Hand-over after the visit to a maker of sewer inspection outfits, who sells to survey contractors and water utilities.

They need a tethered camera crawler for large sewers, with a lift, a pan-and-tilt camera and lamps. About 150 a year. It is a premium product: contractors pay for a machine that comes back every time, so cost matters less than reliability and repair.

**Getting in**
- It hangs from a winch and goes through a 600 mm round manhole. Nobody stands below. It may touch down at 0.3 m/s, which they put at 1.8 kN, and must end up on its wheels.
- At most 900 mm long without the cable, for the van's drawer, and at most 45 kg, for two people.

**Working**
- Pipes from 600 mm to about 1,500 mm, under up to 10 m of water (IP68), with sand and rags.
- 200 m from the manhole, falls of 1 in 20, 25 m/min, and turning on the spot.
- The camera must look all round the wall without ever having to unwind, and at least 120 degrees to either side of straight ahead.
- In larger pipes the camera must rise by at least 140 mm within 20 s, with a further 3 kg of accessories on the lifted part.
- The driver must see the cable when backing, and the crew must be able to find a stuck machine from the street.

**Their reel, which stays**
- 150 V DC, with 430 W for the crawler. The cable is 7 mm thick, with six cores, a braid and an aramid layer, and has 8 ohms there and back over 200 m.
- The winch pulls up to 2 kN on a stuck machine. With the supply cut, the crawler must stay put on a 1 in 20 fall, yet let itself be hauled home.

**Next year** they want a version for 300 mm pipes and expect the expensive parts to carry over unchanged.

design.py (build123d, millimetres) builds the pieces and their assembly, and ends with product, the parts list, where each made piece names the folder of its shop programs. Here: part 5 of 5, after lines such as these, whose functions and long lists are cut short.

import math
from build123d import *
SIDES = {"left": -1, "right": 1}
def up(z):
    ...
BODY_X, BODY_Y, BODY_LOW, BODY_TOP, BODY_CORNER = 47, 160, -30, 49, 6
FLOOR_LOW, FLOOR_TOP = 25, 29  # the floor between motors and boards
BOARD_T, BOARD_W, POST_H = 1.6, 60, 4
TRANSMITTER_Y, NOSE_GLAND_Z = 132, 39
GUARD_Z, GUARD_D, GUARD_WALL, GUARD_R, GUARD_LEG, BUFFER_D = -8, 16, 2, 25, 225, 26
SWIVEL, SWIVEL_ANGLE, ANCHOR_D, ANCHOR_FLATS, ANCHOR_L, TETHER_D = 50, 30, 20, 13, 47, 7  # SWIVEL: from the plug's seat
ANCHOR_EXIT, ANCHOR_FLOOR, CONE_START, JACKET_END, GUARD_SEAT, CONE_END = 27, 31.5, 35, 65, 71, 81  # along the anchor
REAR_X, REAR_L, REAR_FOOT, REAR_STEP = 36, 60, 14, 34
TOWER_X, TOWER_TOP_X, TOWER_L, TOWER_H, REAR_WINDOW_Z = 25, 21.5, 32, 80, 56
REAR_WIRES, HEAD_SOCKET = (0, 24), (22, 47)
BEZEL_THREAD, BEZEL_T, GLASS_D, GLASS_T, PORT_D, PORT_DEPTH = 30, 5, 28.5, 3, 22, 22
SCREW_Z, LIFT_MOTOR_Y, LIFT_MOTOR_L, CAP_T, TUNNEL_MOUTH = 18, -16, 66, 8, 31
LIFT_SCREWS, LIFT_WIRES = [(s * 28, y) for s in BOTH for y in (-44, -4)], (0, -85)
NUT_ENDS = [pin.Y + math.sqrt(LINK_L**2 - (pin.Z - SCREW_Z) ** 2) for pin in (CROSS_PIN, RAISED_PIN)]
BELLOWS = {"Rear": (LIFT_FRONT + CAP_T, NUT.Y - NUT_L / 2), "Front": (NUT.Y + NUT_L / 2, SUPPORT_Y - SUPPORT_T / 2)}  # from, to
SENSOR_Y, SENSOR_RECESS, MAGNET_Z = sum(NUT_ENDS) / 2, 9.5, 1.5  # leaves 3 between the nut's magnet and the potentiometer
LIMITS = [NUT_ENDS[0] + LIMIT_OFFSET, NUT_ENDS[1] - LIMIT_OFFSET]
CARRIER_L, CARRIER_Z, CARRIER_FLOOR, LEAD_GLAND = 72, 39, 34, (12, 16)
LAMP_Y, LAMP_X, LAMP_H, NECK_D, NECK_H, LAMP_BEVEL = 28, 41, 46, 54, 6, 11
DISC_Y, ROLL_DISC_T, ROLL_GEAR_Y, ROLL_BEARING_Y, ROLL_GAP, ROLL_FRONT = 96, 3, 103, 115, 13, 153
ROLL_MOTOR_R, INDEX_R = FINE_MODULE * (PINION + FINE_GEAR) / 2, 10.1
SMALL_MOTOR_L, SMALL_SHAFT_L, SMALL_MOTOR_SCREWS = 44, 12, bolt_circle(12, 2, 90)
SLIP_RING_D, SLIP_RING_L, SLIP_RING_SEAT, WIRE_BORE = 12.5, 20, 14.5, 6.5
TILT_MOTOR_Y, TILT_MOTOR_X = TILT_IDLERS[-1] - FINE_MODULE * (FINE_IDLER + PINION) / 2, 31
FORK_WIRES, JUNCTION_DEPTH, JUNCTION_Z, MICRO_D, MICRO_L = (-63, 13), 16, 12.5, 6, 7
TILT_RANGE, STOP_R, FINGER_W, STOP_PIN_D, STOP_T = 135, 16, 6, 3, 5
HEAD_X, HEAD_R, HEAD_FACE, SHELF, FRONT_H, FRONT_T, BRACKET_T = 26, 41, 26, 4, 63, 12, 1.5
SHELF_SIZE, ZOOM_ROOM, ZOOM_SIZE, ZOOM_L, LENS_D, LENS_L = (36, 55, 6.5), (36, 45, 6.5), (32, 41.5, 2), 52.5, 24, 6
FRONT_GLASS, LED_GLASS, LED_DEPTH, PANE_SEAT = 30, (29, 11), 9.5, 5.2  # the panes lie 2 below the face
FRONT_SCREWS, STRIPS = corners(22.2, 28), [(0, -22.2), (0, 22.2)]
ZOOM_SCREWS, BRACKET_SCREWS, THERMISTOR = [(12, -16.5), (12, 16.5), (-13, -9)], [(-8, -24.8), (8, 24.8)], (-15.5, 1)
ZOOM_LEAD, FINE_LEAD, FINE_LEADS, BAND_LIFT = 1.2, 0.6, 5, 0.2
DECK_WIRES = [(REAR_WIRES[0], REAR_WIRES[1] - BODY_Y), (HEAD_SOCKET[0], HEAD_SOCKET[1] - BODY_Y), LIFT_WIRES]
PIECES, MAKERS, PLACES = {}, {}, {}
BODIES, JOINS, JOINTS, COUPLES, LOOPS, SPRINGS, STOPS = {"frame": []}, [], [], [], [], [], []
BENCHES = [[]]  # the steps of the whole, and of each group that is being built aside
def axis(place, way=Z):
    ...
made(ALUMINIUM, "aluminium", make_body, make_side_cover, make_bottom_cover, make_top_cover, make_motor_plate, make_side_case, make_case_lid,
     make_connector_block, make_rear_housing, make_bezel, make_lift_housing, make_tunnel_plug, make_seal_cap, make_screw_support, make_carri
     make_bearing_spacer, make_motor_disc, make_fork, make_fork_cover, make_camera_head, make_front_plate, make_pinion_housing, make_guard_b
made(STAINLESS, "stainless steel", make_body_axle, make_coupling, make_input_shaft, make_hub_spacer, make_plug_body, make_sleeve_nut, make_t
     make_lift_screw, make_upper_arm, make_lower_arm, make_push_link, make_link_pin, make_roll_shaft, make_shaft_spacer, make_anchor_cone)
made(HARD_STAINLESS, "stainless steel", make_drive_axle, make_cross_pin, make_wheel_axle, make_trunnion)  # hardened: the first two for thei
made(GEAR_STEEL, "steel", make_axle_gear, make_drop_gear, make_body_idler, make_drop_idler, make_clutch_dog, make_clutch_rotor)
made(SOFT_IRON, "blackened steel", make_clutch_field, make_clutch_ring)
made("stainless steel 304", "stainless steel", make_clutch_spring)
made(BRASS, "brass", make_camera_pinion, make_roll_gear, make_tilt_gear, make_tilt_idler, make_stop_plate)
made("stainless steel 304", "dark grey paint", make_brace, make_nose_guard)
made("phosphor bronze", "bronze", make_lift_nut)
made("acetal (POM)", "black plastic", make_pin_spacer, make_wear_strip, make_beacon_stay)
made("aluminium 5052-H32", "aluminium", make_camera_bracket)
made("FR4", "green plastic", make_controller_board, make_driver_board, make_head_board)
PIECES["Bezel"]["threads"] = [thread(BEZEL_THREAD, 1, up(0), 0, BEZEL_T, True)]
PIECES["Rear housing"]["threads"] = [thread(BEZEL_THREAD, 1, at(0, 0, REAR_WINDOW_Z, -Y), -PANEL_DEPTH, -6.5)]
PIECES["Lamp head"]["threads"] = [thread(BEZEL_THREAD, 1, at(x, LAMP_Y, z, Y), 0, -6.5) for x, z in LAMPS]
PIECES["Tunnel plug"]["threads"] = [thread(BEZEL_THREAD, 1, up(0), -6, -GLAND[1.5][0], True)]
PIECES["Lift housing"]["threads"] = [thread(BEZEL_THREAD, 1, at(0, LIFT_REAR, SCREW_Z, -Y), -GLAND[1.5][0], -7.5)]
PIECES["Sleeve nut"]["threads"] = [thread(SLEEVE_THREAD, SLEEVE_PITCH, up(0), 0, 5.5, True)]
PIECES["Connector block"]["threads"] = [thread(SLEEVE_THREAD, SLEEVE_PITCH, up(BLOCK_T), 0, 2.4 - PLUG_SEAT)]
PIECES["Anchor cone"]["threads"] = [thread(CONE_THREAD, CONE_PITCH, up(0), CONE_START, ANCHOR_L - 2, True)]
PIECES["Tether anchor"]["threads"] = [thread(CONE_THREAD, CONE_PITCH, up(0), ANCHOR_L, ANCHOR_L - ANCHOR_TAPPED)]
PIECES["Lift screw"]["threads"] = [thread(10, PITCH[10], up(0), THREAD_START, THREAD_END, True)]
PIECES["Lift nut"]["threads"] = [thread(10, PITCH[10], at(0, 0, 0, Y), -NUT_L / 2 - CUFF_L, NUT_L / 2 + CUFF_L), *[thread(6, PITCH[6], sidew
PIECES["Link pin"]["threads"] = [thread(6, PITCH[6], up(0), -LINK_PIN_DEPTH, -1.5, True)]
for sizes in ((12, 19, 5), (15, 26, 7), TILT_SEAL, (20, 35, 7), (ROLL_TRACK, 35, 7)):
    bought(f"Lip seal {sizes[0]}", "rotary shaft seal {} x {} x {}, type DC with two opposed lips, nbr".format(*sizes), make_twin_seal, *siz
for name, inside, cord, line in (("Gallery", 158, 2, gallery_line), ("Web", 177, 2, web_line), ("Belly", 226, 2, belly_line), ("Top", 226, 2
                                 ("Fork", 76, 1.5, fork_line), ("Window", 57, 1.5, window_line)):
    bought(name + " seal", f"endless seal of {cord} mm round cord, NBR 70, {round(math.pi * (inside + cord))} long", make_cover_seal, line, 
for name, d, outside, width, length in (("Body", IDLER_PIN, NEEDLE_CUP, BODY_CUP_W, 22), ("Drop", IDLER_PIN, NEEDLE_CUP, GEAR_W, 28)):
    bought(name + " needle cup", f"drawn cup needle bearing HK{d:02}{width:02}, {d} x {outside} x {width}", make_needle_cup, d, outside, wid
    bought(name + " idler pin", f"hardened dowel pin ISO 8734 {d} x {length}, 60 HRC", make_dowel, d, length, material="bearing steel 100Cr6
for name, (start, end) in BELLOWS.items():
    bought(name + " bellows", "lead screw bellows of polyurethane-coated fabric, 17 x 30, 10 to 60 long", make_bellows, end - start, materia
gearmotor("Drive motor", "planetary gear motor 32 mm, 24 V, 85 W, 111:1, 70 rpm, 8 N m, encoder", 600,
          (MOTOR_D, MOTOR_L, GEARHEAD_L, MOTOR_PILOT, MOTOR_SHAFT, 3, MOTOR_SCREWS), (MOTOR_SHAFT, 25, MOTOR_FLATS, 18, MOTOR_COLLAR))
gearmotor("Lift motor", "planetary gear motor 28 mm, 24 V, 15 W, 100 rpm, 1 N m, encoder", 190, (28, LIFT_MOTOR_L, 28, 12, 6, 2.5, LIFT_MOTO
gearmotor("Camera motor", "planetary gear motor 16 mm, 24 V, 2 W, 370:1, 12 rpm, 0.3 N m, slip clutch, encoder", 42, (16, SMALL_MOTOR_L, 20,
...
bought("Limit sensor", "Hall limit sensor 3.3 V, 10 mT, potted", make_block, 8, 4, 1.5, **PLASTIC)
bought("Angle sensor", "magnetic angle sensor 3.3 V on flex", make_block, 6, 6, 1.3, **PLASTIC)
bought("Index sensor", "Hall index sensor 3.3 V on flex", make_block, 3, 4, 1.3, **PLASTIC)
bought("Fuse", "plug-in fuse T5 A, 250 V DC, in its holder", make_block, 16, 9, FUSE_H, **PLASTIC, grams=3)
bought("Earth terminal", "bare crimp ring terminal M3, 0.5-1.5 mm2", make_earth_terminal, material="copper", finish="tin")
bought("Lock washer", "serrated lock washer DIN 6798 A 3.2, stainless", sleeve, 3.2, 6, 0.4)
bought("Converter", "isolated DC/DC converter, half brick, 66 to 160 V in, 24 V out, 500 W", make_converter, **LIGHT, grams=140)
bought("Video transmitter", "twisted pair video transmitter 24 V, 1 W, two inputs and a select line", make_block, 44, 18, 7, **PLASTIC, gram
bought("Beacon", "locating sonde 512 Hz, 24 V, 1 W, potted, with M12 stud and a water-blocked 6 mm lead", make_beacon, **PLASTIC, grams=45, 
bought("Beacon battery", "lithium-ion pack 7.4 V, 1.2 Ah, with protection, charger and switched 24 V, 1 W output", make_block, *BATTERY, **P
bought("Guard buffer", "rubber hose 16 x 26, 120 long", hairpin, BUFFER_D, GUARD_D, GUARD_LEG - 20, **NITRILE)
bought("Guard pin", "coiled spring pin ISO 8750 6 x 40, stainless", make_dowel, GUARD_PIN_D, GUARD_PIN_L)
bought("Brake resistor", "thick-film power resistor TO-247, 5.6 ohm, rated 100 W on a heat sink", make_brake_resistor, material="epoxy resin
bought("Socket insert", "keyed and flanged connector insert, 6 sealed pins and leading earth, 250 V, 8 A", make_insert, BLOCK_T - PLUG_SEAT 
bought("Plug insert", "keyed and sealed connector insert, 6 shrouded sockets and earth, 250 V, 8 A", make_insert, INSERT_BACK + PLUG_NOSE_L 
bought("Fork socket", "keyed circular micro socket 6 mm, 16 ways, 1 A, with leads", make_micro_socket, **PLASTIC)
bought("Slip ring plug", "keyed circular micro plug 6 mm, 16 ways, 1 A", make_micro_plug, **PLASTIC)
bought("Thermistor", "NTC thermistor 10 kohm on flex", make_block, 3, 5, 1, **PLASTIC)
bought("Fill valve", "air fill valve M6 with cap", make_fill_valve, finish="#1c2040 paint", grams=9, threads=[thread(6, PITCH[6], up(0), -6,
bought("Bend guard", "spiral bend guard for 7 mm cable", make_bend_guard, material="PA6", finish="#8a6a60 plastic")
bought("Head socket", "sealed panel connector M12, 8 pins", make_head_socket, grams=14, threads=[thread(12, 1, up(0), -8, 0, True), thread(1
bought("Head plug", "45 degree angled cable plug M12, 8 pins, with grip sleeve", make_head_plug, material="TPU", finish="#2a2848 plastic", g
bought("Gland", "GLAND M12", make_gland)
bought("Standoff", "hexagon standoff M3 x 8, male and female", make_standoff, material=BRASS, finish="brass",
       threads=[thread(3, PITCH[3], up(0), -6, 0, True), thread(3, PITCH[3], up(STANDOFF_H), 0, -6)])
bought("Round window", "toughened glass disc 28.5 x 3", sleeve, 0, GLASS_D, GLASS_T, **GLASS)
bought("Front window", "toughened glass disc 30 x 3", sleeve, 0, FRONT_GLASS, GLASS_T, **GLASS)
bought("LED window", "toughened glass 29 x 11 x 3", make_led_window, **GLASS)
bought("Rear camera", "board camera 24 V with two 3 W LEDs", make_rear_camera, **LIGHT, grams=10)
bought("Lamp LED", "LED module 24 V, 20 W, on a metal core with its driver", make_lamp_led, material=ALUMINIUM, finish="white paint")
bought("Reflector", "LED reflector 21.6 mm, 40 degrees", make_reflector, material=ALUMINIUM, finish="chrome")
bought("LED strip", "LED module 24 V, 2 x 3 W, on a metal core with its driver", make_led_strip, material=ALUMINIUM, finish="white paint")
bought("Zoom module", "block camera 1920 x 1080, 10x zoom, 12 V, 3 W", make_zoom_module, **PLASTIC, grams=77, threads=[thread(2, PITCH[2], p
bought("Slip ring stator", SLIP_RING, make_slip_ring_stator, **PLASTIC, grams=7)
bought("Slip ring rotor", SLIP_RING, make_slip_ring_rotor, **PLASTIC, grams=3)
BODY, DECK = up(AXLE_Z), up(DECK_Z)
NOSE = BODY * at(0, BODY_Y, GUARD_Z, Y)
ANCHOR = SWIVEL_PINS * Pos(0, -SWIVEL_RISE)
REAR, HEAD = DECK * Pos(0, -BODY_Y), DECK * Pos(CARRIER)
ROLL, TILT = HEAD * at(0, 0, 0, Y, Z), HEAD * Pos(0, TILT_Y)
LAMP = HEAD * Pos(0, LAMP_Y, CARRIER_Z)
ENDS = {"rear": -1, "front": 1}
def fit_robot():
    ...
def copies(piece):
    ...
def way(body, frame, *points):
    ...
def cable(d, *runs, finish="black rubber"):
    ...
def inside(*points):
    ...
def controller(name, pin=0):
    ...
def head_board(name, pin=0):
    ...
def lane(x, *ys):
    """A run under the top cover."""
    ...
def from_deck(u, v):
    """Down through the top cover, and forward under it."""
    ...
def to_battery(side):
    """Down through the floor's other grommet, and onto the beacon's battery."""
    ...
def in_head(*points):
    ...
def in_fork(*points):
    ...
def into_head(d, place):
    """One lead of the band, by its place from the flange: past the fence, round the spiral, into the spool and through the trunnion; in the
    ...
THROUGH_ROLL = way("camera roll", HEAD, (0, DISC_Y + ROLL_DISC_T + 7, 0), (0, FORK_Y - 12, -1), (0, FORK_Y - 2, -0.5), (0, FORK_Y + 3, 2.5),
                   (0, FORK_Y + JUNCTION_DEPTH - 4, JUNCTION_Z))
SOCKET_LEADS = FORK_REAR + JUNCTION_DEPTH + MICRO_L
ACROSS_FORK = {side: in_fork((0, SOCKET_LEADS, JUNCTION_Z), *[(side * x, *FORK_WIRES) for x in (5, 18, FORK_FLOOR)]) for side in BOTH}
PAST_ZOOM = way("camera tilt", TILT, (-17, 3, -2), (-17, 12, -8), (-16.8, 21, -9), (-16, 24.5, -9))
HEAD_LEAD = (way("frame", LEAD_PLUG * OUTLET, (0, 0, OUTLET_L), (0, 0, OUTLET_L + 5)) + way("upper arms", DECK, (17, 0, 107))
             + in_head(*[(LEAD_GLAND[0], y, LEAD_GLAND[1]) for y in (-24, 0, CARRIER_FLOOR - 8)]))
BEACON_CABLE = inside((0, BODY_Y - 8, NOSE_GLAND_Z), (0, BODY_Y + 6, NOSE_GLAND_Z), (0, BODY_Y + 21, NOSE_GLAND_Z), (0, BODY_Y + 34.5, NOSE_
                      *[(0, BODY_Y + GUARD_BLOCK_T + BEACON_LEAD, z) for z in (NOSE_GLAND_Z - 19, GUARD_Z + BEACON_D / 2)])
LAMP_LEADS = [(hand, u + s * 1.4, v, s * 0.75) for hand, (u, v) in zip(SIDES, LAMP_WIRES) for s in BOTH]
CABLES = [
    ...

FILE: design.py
    *[cable(1.4, way("frame", DECK, (6 * u, LIFT_MOTOR_Y - LIFT_MOTOR_L, SCREW_Z), (u, LIFT_WIRES[1], 10), (u, LIFT_WIRES[1], 5)), from_deck(u, LIFT_WIRES[1]),
            lane(7 + u, -60, 20), lane(15 + u, 80), controller(name)) for u, name in ((-0.7, "lift encoder"), (0.7, "lift motor"))],
    *[cable(1, inside((0, y, BODY_TOP + SENSOR_RECESS - thick), (-2, y, BODY_TOP - 1), (-10, y + 3, BODY_TOP - 4)), controller("lift sensors"))
      for y, thick in ((SENSOR_Y, 1.2), (LIMITS[0], 2.7), (LIMITS[1], 2.7))],
    cable(1.5, controller("transmitter"), inside((-8, TRANSMITTER_Y - 9, BODY_TOP - 3), (-8, TRANSMITTER_Y, FLOOR_TOP + 7))),
    cable(6, BEACON_CABLE),
    cable(1.5, controller("beacon"), inside((12, TRANSMITTER_Y - 8, BODY_TOP - 4), (20, TRANSMITTER_Y - 6, BODY_TOP - 5)), to_battery(-1)),
    cable(1.5, to_battery(1)[::-1], inside((20, TRANSMITTER_Y - 1, BODY_TOP - 7), (9, TRANSMITTER_Y + 2, BODY_TOP - 6), (1.5, BODY_Y - 20, NOSE_GLAND_Z + 1.5)), BEACON_CABLE),
    *[cable(1.5, way("frame", REAR, (u, PORT_DEPTH, REAR_WINDOW_Z), (u, REAR_WIRES[1], REAR_WINDOW_Z - 9), (u, REAR_WIRES[1], 20)), from_deck(u, DECK_WIRES[0][1]), lane(u - 4, -110, -40, y), end)
      for u, y, end in ((-1, 72, controller("rear camera")), (1, 115, inside((-3, TRANSMITTER_Y, FLOOR_TOP + 7))))],
    *[cable(2, way("frame", REAR, (u, HEAD_SOCKET[1], REAR_STEP - 8)), from_deck(u, DECK_WIRES[1][1]), lane(u - 1, -80, -20, y), end)
      for u, y, end in ((24.2, 62, controller("head")), (22, 74, controller("head bus")), (19.8, 115, inside((16, TRANSMITTER_Y, FLOOR_TOP + 7))))],
    cable(6, HEAD_LEAD),
    cable(2, HEAD_LEAD, in_head((11, 36, 18), (10, 43, 24.5), (14, 52, 18), (20, 56, 5)), head_board("lead")),
    *[cable(1.2, way("head carrier", LAMP, (u, LAMP_Y - PORT_DEPTH + BOARD_T, 17), (u, v, 12), (u, v, 0), (u, v, -11)),
            in_head((u * 0.7, 43, 24), (u * 0.2 - 9, 49, 19), (-19, 55, 7 + pin)), head_board(f"{hand} lamp", pin)) for hand, u, v, pin in LAMP_LEADS],

    cable(1.5, head_board("roll"), in_head((0, DISC_Y - SMALL_MOTOR_L, ROLL_MOTOR_R))),
    cable(1, head_board("roll"), in_head((10, 52, 12), (11, 72, -6), (0, DISC_Y - 8, -14), (0, DISC_Y, -14), (0, DISC_Y + ROLL_DISC_T + 0.6, -INDEX_R - 3))),
    *[cable(2, head_board(name), in_head((u, 64, -8), (u / 2, DISC_Y + ROLL_DISC_T - SLIP_RING_L, 0))) for name, u in (("tilt", -4), ("camera", 4))],
    cable(2.5, THROUGH_ROLL),
    cable(1, ACROSS_FORK[-1], in_fork((-42.5, FORK_WIRES[0], 8.5), (-37, TILT_MOTOR_Y, 3), (TILT_MOTOR_X - SMALL_MOTOR_L, TILT_MOTOR_Y, 0))),
    cable(1, ACROSS_FORK[1], in_fork((44, -57, 13), (44.2, -30, 10), (44.2, -3, 0))),
    cable(ZOOM_LEAD, ACROSS_FORK[-1], into_head(ZOOM_LEAD, FINE_LEADS), way("camera tilt", TILT, (-ZOOM_SIZE[0] / 2, 0, 0))),
    cable(FINE_LEAD, ACROSS_FORK[-1], into_head(FINE_LEAD, FINE_LEADS - 1), PAST_ZOOM, way("camera tilt", TILT, (THERMISTOR[0], 24.2, -THERMISTOR[1] - 2.5))),
    *[cable(FINE_LEAD, in_fork((3 * u, SOCKET_LEADS, JUNCTION_Z)), ACROSS_FORK[-1][1:], into_head(FINE_LEAD, 2 * strip + pole), PAST_ZOOM,
            way("camera tilt", TILT, *run, (u - 3, 24.8, z), (u, HEAD_FACE + 0.5, z), (u, HEAD_FACE + FRONT_T - LED_DEPTH + 1, z)))
      for strip, ((_, z), run) in enumerate(zip(STRIPS, ([(-12, 24.8, -16)], [(-16, 25.2, 0), (-16, 25, 10), (-11, 24.8, 18)]))) for pole, u in enumerate((-0.7, 0.7))],
]

if __name__ == "__main__":
    fit_robot()
    assembly = Compound(children=[
        *copies("Body"),  # Body
        *copies("Bearing 6803 inner"),  # Bearing 6803 inner
        *copies("Bearing 6803 outer"),  # Bearing 6803 outer
        *copies("Body axle"),  # Body axle
        *copies("Key 5x10"),  # Key 5x10
        *copies("Axle gear"),  # Axle gear
        *copies("Body idler pin"),  # Body idler pin
        *copies("Body idler"),  # Body idler
        *copies("Body needle cup"),  # Body needle cup
        *copies("Bearing 6902 inner"),  # Bearing 6902 inner
        *copies("Bearing 6902 outer"),  # Bearing 6902 outer
        *copies("Drive axle"),  # Drive axle
        *copies("Gallery seal"),  # Gallery seal
        *copies("Bearing 6002 inner"),  # Bearing 6002 inner
        *copies("Bearing 6002 outer"),  # Bearing 6002 outer
        *copies("Side cover"),  # Side cover
        *copies("Lip seal 15"),  # Lip seal 15
        *copies("Button screw M4x10"),  # Button screw M4x10
        *copies("Axle cap"),  # Axle cap
        *copies("Bevel shim"),  # Bevel shim
        *copies("Bevel key"),  # Bevel key
        *copies("Bevel wheel"),  # Bevel wheel
        *copies("Circlip 15"),  # Circlip 15
        *copies("Pinion housing"),  # Pinion housing
        *copies("Bearing 6802 inner"),  # Bearing 6802 inner
        *copies("Bearing 6802 outer"),  # Bearing 6802 outer
        *copies("Clutch rotor"),  # Clutch rotor
        *copies("Bevel pinion"),  # Bevel pinion
        *copies("Bevel pin"),  # Bevel pin
        *copies("Bearing 6903 inner"),  # Bearing 6903 inner
        *copies("Bearing 6903 outer"),  # Bearing 6903 outer
        *copies("Motor plate"),  # Motor plate
        *copies("Lead grommet"),  # Lead grommet
        *copies("Drive motor shaft"),  # Drive motor shaft
        *copies("Drive motor"),  # Drive motor
        *copies("Countersunk screw M3x10"),  # Countersunk screw M3x10
        *copies("Clutch field"),  # Clutch field
        *copies("Clutch coil"),  # Clutch coil
        *copies("Clutch ring"),  # Clutch ring
        *copies("Clutch spring"),  # Clutch spring
        *copies("Clutch dog"),  # Clutch dog
        *copies("Cap screw M4x12"),  # Cap screw M4x12
        *copies("Countersunk screw M4x12"),  # Countersunk screw M4x12
        *copies("Converter"),  # Converter
        *copies("Cap screw M3x16"),  # Cap screw M3x16
        *copies("Driver board"),  # Driver board
        *copies("Cap screw M3x8"),  # Cap screw M3x8
        *copies("Controller board"),  # Controller board
        *copies("Fuse"),  # Fuse
        *copies("Earth terminal"),  # Earth terminal
        *copies("Lock washer"),  # Lock washer
        *copies("Cap screw M3x5"),  # Cap screw M3x5
        *copies("Video transmitter"),  # Video transmitter
        *copies("O-ring 12x1"),  # O-ring 12x1
        *copies("Gland"),  # Gland
        *copies("Brake resistor"),  # Brake resistor
        *copies("Beacon battery"),  # Beacon battery
        *copies("Connector block"),  # Connector block
        *copies("Socket insert"),  # Socket insert
        *copies("O-ring 19.5x1.5"),  # O-ring 19.5x1.5
        *copies("Dowel 3x12"),  # Dowel 3x12
        *copies("O-ring 6x1"),  # O-ring 6x1
        *copies("Fill valve"),  # Fill valve
        *copies("Set screw M4x4"),  # Set screw M4x4
        *copies("O-ring 34x2"),  # O-ring 34x2
        *copies("Cap screw M5x30"),  # Cap screw M5x30
        *copies("Belly seal"),  # Belly seal
        *copies("Bottom cover"),  # Bottom cover
        *copies("Countersunk screw M4x10"),  # Countersunk screw M4x10
        *copies("Brace"),  # Brace
        *copies("Button screw M5x16"),  # Button screw M5x16
        *copies("Guard block"),  # Guard block
        *copies("Cap screw M6x25"),  # Cap screw M6x25
        *copies("Beacon"),  # Beacon
        *copies("Nose guard"),  # Nose guard
        *copies("Guard buffer"),  # Guard buffer
        *copies("Beacon stay"),  # Beacon stay
        *copies("Guard pin"),  # Guard pin
        *copies("Top seal"),  # Top seal
        *copies("Top cover"),  # Top cover
        *copies("Lift potentiometer"),  # Lift potentiometer
        *copies("Limit sensor"),  # Limit sensor
        *copies("O-ring 14x2"),  # O-ring 14x2
        *copies("Wear strip"),  # Wear strip
        *copies("Countersunk screw M3x8"),  # Countersunk screw M3x8
        *copies("Lift housing"),  # Lift housing
        *copies("Lift grommet"),  # Lift grommet
        *copies("Lift motor shaft"),  # Lift motor shaft
        *copies("Lift motor"),  # Lift motor
        *copies("Cap screw M2.5x6"),  # Cap screw M2.5x6
        *copies("Tunnel plug"),  # Tunnel plug
        *copies("O-ring 28.5x1.5"),  # O-ring 28.5x1.5
        *copies("Lift screw"),  # Lift screw
        *copies("Bearing 6001 inner"),  # Bearing 6001 inner
        *copies("Bearing 6001 outer"),  # Bearing 6001 outer
        *copies("Circlip 12"),  # Circlip 12
        *copies("Seal cap"),  # Seal cap
        *copies("Lip seal 12"),  # Lip seal 12
        *copies("O-ring 30x1.5"),  # O-ring 30x1.5
        *copies("Cap screw M3x14"),  # Cap screw M3x14
        *copies("Rear bellows"),  # Rear bellows
        *copies("Lift nut"),  # Lift nut
        *copies("Nut magnet"),  # Nut magnet
        *copies("Front bellows"),  # Front bellows
        *copies("Screw support"),  # Screw support
        *copies("Support bush"),  # Support bush
        *copies("Cap screw M4x30"),  # Cap screw M4x30
        *copies("Rest pad"),  # Rest pad
        *copies("Cap screw M4x8"),  # Cap screw M4x8
        *copies("Eye bolt"),  # Eye bolt
        *copies("Rear housing"),  # Rear housing
        *copies("Cap screw M4x20"),  # Cap screw M4x20
        *copies("Rear camera"),  # Rear camera
        *copies("Lens hood"),  # Lens hood
        *copies("O-ring 23x1.5"),  # O-ring 23x1.5
        *copies("Round window"),  # Round window
        *copies("Bezel"),  # Bezel
        *copies("Head socket"),  # Head socket
        *copies("Cap screw M4x16"),  # Cap screw M4x16
        *copies("Cross pin"),  # Cross pin
        *copies("Push link"),  # Push link
        *copies("Link bush"),  # Link bush
        *copies("Link pin"),  # Link pin
        *copies("Pin spacer"),  # Pin spacer
        *copies("Strut tube"),  # Strut tube
        *copies("Strut rod"),  # Strut rod
        *copies("Pivot screw"),  # Pivot screw
        *copies("Carrier"),  # Carrier
        *copies("Standoff"),  # Standoff
        *copies("Head board"),  # Head board
        *copies("Cap screw M3x6"),  # Cap screw M3x6
        *copies("Dowel 2.5x6"),  # Dowel 2.5x6
        *copies("Lamp head"),  # Lamp head
        *copies("Lamp LED"),  # Lamp LED
        *copies("Button screw M3x5"),  # Button screw M3x5
        *copies("Reflector"),  # Reflector
        *copies("O-ring 9x1.5"),  # O-ring 9x1.5
        *copies("Cap screw M5x45"),  # Cap screw M5x45
        *copies("Roll housing"),  # Roll housing
        *copies("Bearing 6804 inner"),  # Bearing 6804 inner
        *copies("Bearing 6804 outer"),  # Bearing 6804 outer
        *copies("Bearing spacer"),  # Bearing spacer
        *copies("Shaft spacer"),  # Shaft spacer
        *copies("Circlip 32"),  # Circlip 32
        *copies("Lip seal 25"),  # Lip seal 25
        *copies("Fork"),  # Fork
        *copies("Fork socket"),  # Fork socket
        *copies("Camera head"),  # Camera head
        *copies("Lip seal 17"),  # Lip seal 17
        *copies("Trunnion"),  # Trunnion
        *copies("O-ring 15.2x1"),  # O-ring 15.2x1
        *copies("Stop plate"),  # Stop plate
        *copies("Countersunk screw M2.5x25"),  # Countersunk screw M2.5x25
        *copies("Countersunk screw M2.5x30"),  # Countersunk screw M2.5x30
        *copies("Spool grommet"),  # Spool grommet
        *copies("Spool potting"),  # Spool potting
        *copies("Fork potting"),  # Fork potting
        *copies("Tilt gear"),  # Tilt gear
        *copies("Dowel 3x8"),  # Dowel 3x8
        *copies("Dowel 4x12"),  # Dowel 4x12
        *copies("Tilt idler"),  # Tilt idler
        *copies("Camera motor shaft"),  # Camera motor shaft
        *copies("Camera motor"),  # Camera motor
        *copies("Countersunk screw M2x10"),  # Countersunk screw M2x10
        *copies("Camera pinion"),  # Camera pinion
        *copies("Camera bracket"),  # Camera bracket
        *copies("Zoom module"),  # Zoom module
        *copies("Cap screw M2x5"),  # Cap screw M2x5
        *copies("Thermistor"),  # Thermistor
        *copies("Window seal"),  # Window seal
        *copies("Front plate"),  # Front plate
        *copies("LED strip"),  # LED strip
        *copies("LED window"),  # LED window
        *copies("Front window"),  # Front window
        *copies("Countersunk screw M2.5x16"),  # Countersunk screw M2.5x16
        *copies("Sensor magnet"),  # Sensor magnet
        *copies("Fork seal"),  # Fork seal
        *copies("Fork cover"),  # Fork cover
        *copies("Countersunk screw M2.5x8"),  # Countersunk screw M2.5x8
        *copies("Angle sensor"),  # Angle sensor
        *copies("Slip ring plug"),  # Slip ring plug
        *copies("O-ring 35x1.5"),  # O-ring 35x1.5
        *copies("Roll shaft"),  # Roll shaft
        *copies("Slip ring stator"),  # Slip ring stator
        *copies("Slip ring rotor"),  # Slip ring rotor
        *copies("Roll gear"),  # Roll gear
        *copies("Motor disc"),  # Motor disc
        *copies("Countersunk screw M2x6"),  # Countersunk screw M2x6
        *copies("Index grommet"),  # Index grommet
        *copies("Index sensor"),  # Index sensor
        *copies("Slip ring grommet"),  # Slip ring grommet
        *copies("O-ring 62.5x2"),  # O-ring 62.5x2
        *copies("Set screw M4x6"),  # Set screw M4x6
        *copies("Upper arm"),  # Upper arm
        *copies("Arm bush"),  # Arm bush
        *copies("Lower arm"),  # Lower arm
        *copies("E-clip"),  # E-clip
        *copies("Head plug"),  # Head plug
        *copies("Key 5x25"),  # Key 5x25
        *copies("Coupling"),  # Coupling
        *copies("Side case"),  # Side case
        *copies("Lip seal 20"),  # Lip seal 20
        *copies("Bearing 6004 inner"),  # Bearing 6004 inner
        *copies("Bearing 6004 outer"),  # Bearing 6004 outer
        *copies("Input shaft"),  # Input shaft
        *copies("Drop gear"),  # Drop gear
        *copies("Drop idler pin"),  # Drop idler pin
        *copies("Drop idler"),  # Drop idler
        *copies("Drop needle cup"),  # Drop needle cup
        *copies("Wheel axle"),  # Wheel axle
        *copies("Dowel 6x16"),  # Dowel 6x16
        *copies("Web seal"),  # Web seal
        *copies("Case lid"),  # Case lid
        *copies("O-ring 45x1"),  # O-ring 45x1
        *copies("Boss"),  # Boss
        *copies("O-ring 39.5x1.5"),  # O-ring 39.5x1.5
        *copies("Countersunk screw M4x16"),  # Countersunk screw M4x16
        *copies("O-ring 5x1"),  # O-ring 5x1
        *copies("Button screw M5x8"),  # Button screw M5x8
        *copies("Button screw M8x25"),  # Button screw M8x25
        *copies("Key 6x25"),  # Key 6x25
        *copies("Inner rim"),  # Inner rim
        *copies("Hub spacer"),  # Hub spacer
        *copies("Cap screw M6x16"),  # Cap screw M6x16
        *copies("Tyre"),  # Tyre
        *copies("Inner tube"),  # Inner tube
        *copies("Outer rim"),  # Outer rim
        *copies("Cap screw M5x16"),  # Cap screw M5x16
        *copies("Cap screw M8x20"),  # Cap screw M8x20
        *copies("Plug body"),  # Plug body
        *copies("Core grommet"),  # Core grommet
        *copies("O-ring 21.4x1.5"),  # O-ring 21.4x1.5
        *copies("Sleeve nut"),  # Sleeve nut
        *copies("Tether anchor"),  # Tether anchor
        *copies("Anchor cone"),  # Anchor cone
        *copies("Potting"),  # Potting
        *copies("Bend guard"),  # Bend guard
        *copies("Wave washer"),  # Wave washer
        *copies("Swivel pin"),  # Swivel pin
        *copies("Plug potting"),  # Plug potting
        *copies("Plug insert"),  # Plug insert
    ])

    product = {
        "name": "Pipe inspection crawler",
        "yearly": 150,
        "pieces": PIECES,
        "bodies": BODIES,
        "joins": JOINS,
        "joints": JOINTS,
        "loops": LOOPS,
        "couples": COUPLES,
        "stops": [{"joint": "tether swivel", "at": end, "between": ["Tether anchor-1", "Plug body-1"]} for end in (-SWIVEL_ANGLE, 90 - SWIVEL_ANGLE)]
        + [{"joint": "camera tilt", "at": s * TILT_RANGE, "between": ["Stop plate-1", f"Dowel 3x8-{k}"]} for s, k in ((1, 1), (-1, 2))]
        + [{"joint": "lift", "at": 0, "between": ["Carrier-1", "Rest pad-1"]}] + STOPS,
        "springs": SPRINGS,
        "slings": [[f"{name} bellows-1", "frame", "lift"] for name in BELLOWS],
        "rolls": {"along": [0, 1, 0], "wheels": [[f"{hand} {end} wheel", f"Tyre-{2 * i + k + 1}"] for i, hand in enumerate(SIDES) for k, end in enumerate(ENDS)]},
        "drives": [
            # 0.108 N m at 7700 rpm, 111:1 at 67 %: 8 N m and 70 rpm at the gearhead; 2:1 bevels, 80 % through the spur gears: 27 m/min
            *[{"joint": f"{hand} front wheel", "by": [f"Drive motor-{k + 1}", f"Drive motor shaft-{k + 1}"], "rated": 12.8, "peak": 19, "speed": 210} for k, hand in enumerate(SIDES)],
            # 1 N m on the greased M10 screw gives 950 N at the nut, whose lever is 15.9 mm when folded and grows from there
            {"joint": "lift", "by": ["Lift motor-1", "Lift motor shaft-1"], "rated": 950, "peak": 1400, "speed": 2.5},
            # 0.3 N m and 12 rpm at the gearhead, 2:1 gears
            {"joint": "camera tilt", "by": ["Camera motor-1", "Camera motor shaft-1"], "rated": 0.5, "peak": 0.7, "speed": 36},
            {"joint": "camera roll", "by": ["Camera motor-2", "Camera motor shaft-2"], "rated": 0.55, "peak": 0.7, "speed": 36},
        ],
        "tools": [{"on": "Carrier-1", "at": tuple((ROLL * up(CARRIER_L)).position), "payload_kg": 3},
                  {"on": "Front window-1", "at": tuple((TILT * Pos(0, HEAD_FACE + FRONT_T)).position), "payload_kg": 0}],
        "cables": CABLES,
        "order": BENCHES[0],
        "show": [
            {"move": {"roll": 350}, "seconds": 1.5},
            {"light": True, "seconds": 0.4},
            {"move": {"lift": NUT_ENDS[1] - NUT_ENDS[0]}, "seconds": 1.5},
            {"move": {"camera tilt": 80}, "seconds": 0.8},
            {"move": {"camera roll": 360}, "seconds": 2},
            {"move": {"camera tilt": 0, "lift": 0, "roll": 0}, "seconds": 1.5},
        ],
        "spec": {"grams": 35000, "volts": 150, "watts": 430, "ip": 68,
                 # a touchdown at 0.3 m/s, and the winch on a stuck crawler
                 "loads": [{"on": "Nose guard-1", "newtons": 1800, "way": [0, -1, 0], "at": tuple((NOSE * up(GUARD_LEG + GUARD_R + GUARD_D / 2)).position)},
                           {"on": "Anchor cone-1", "newtons": 2000, "way": tuple(axis(ANCHOR)), "at": tuple((ANCHOR * up(JACKET_END)).position)}]},
    }
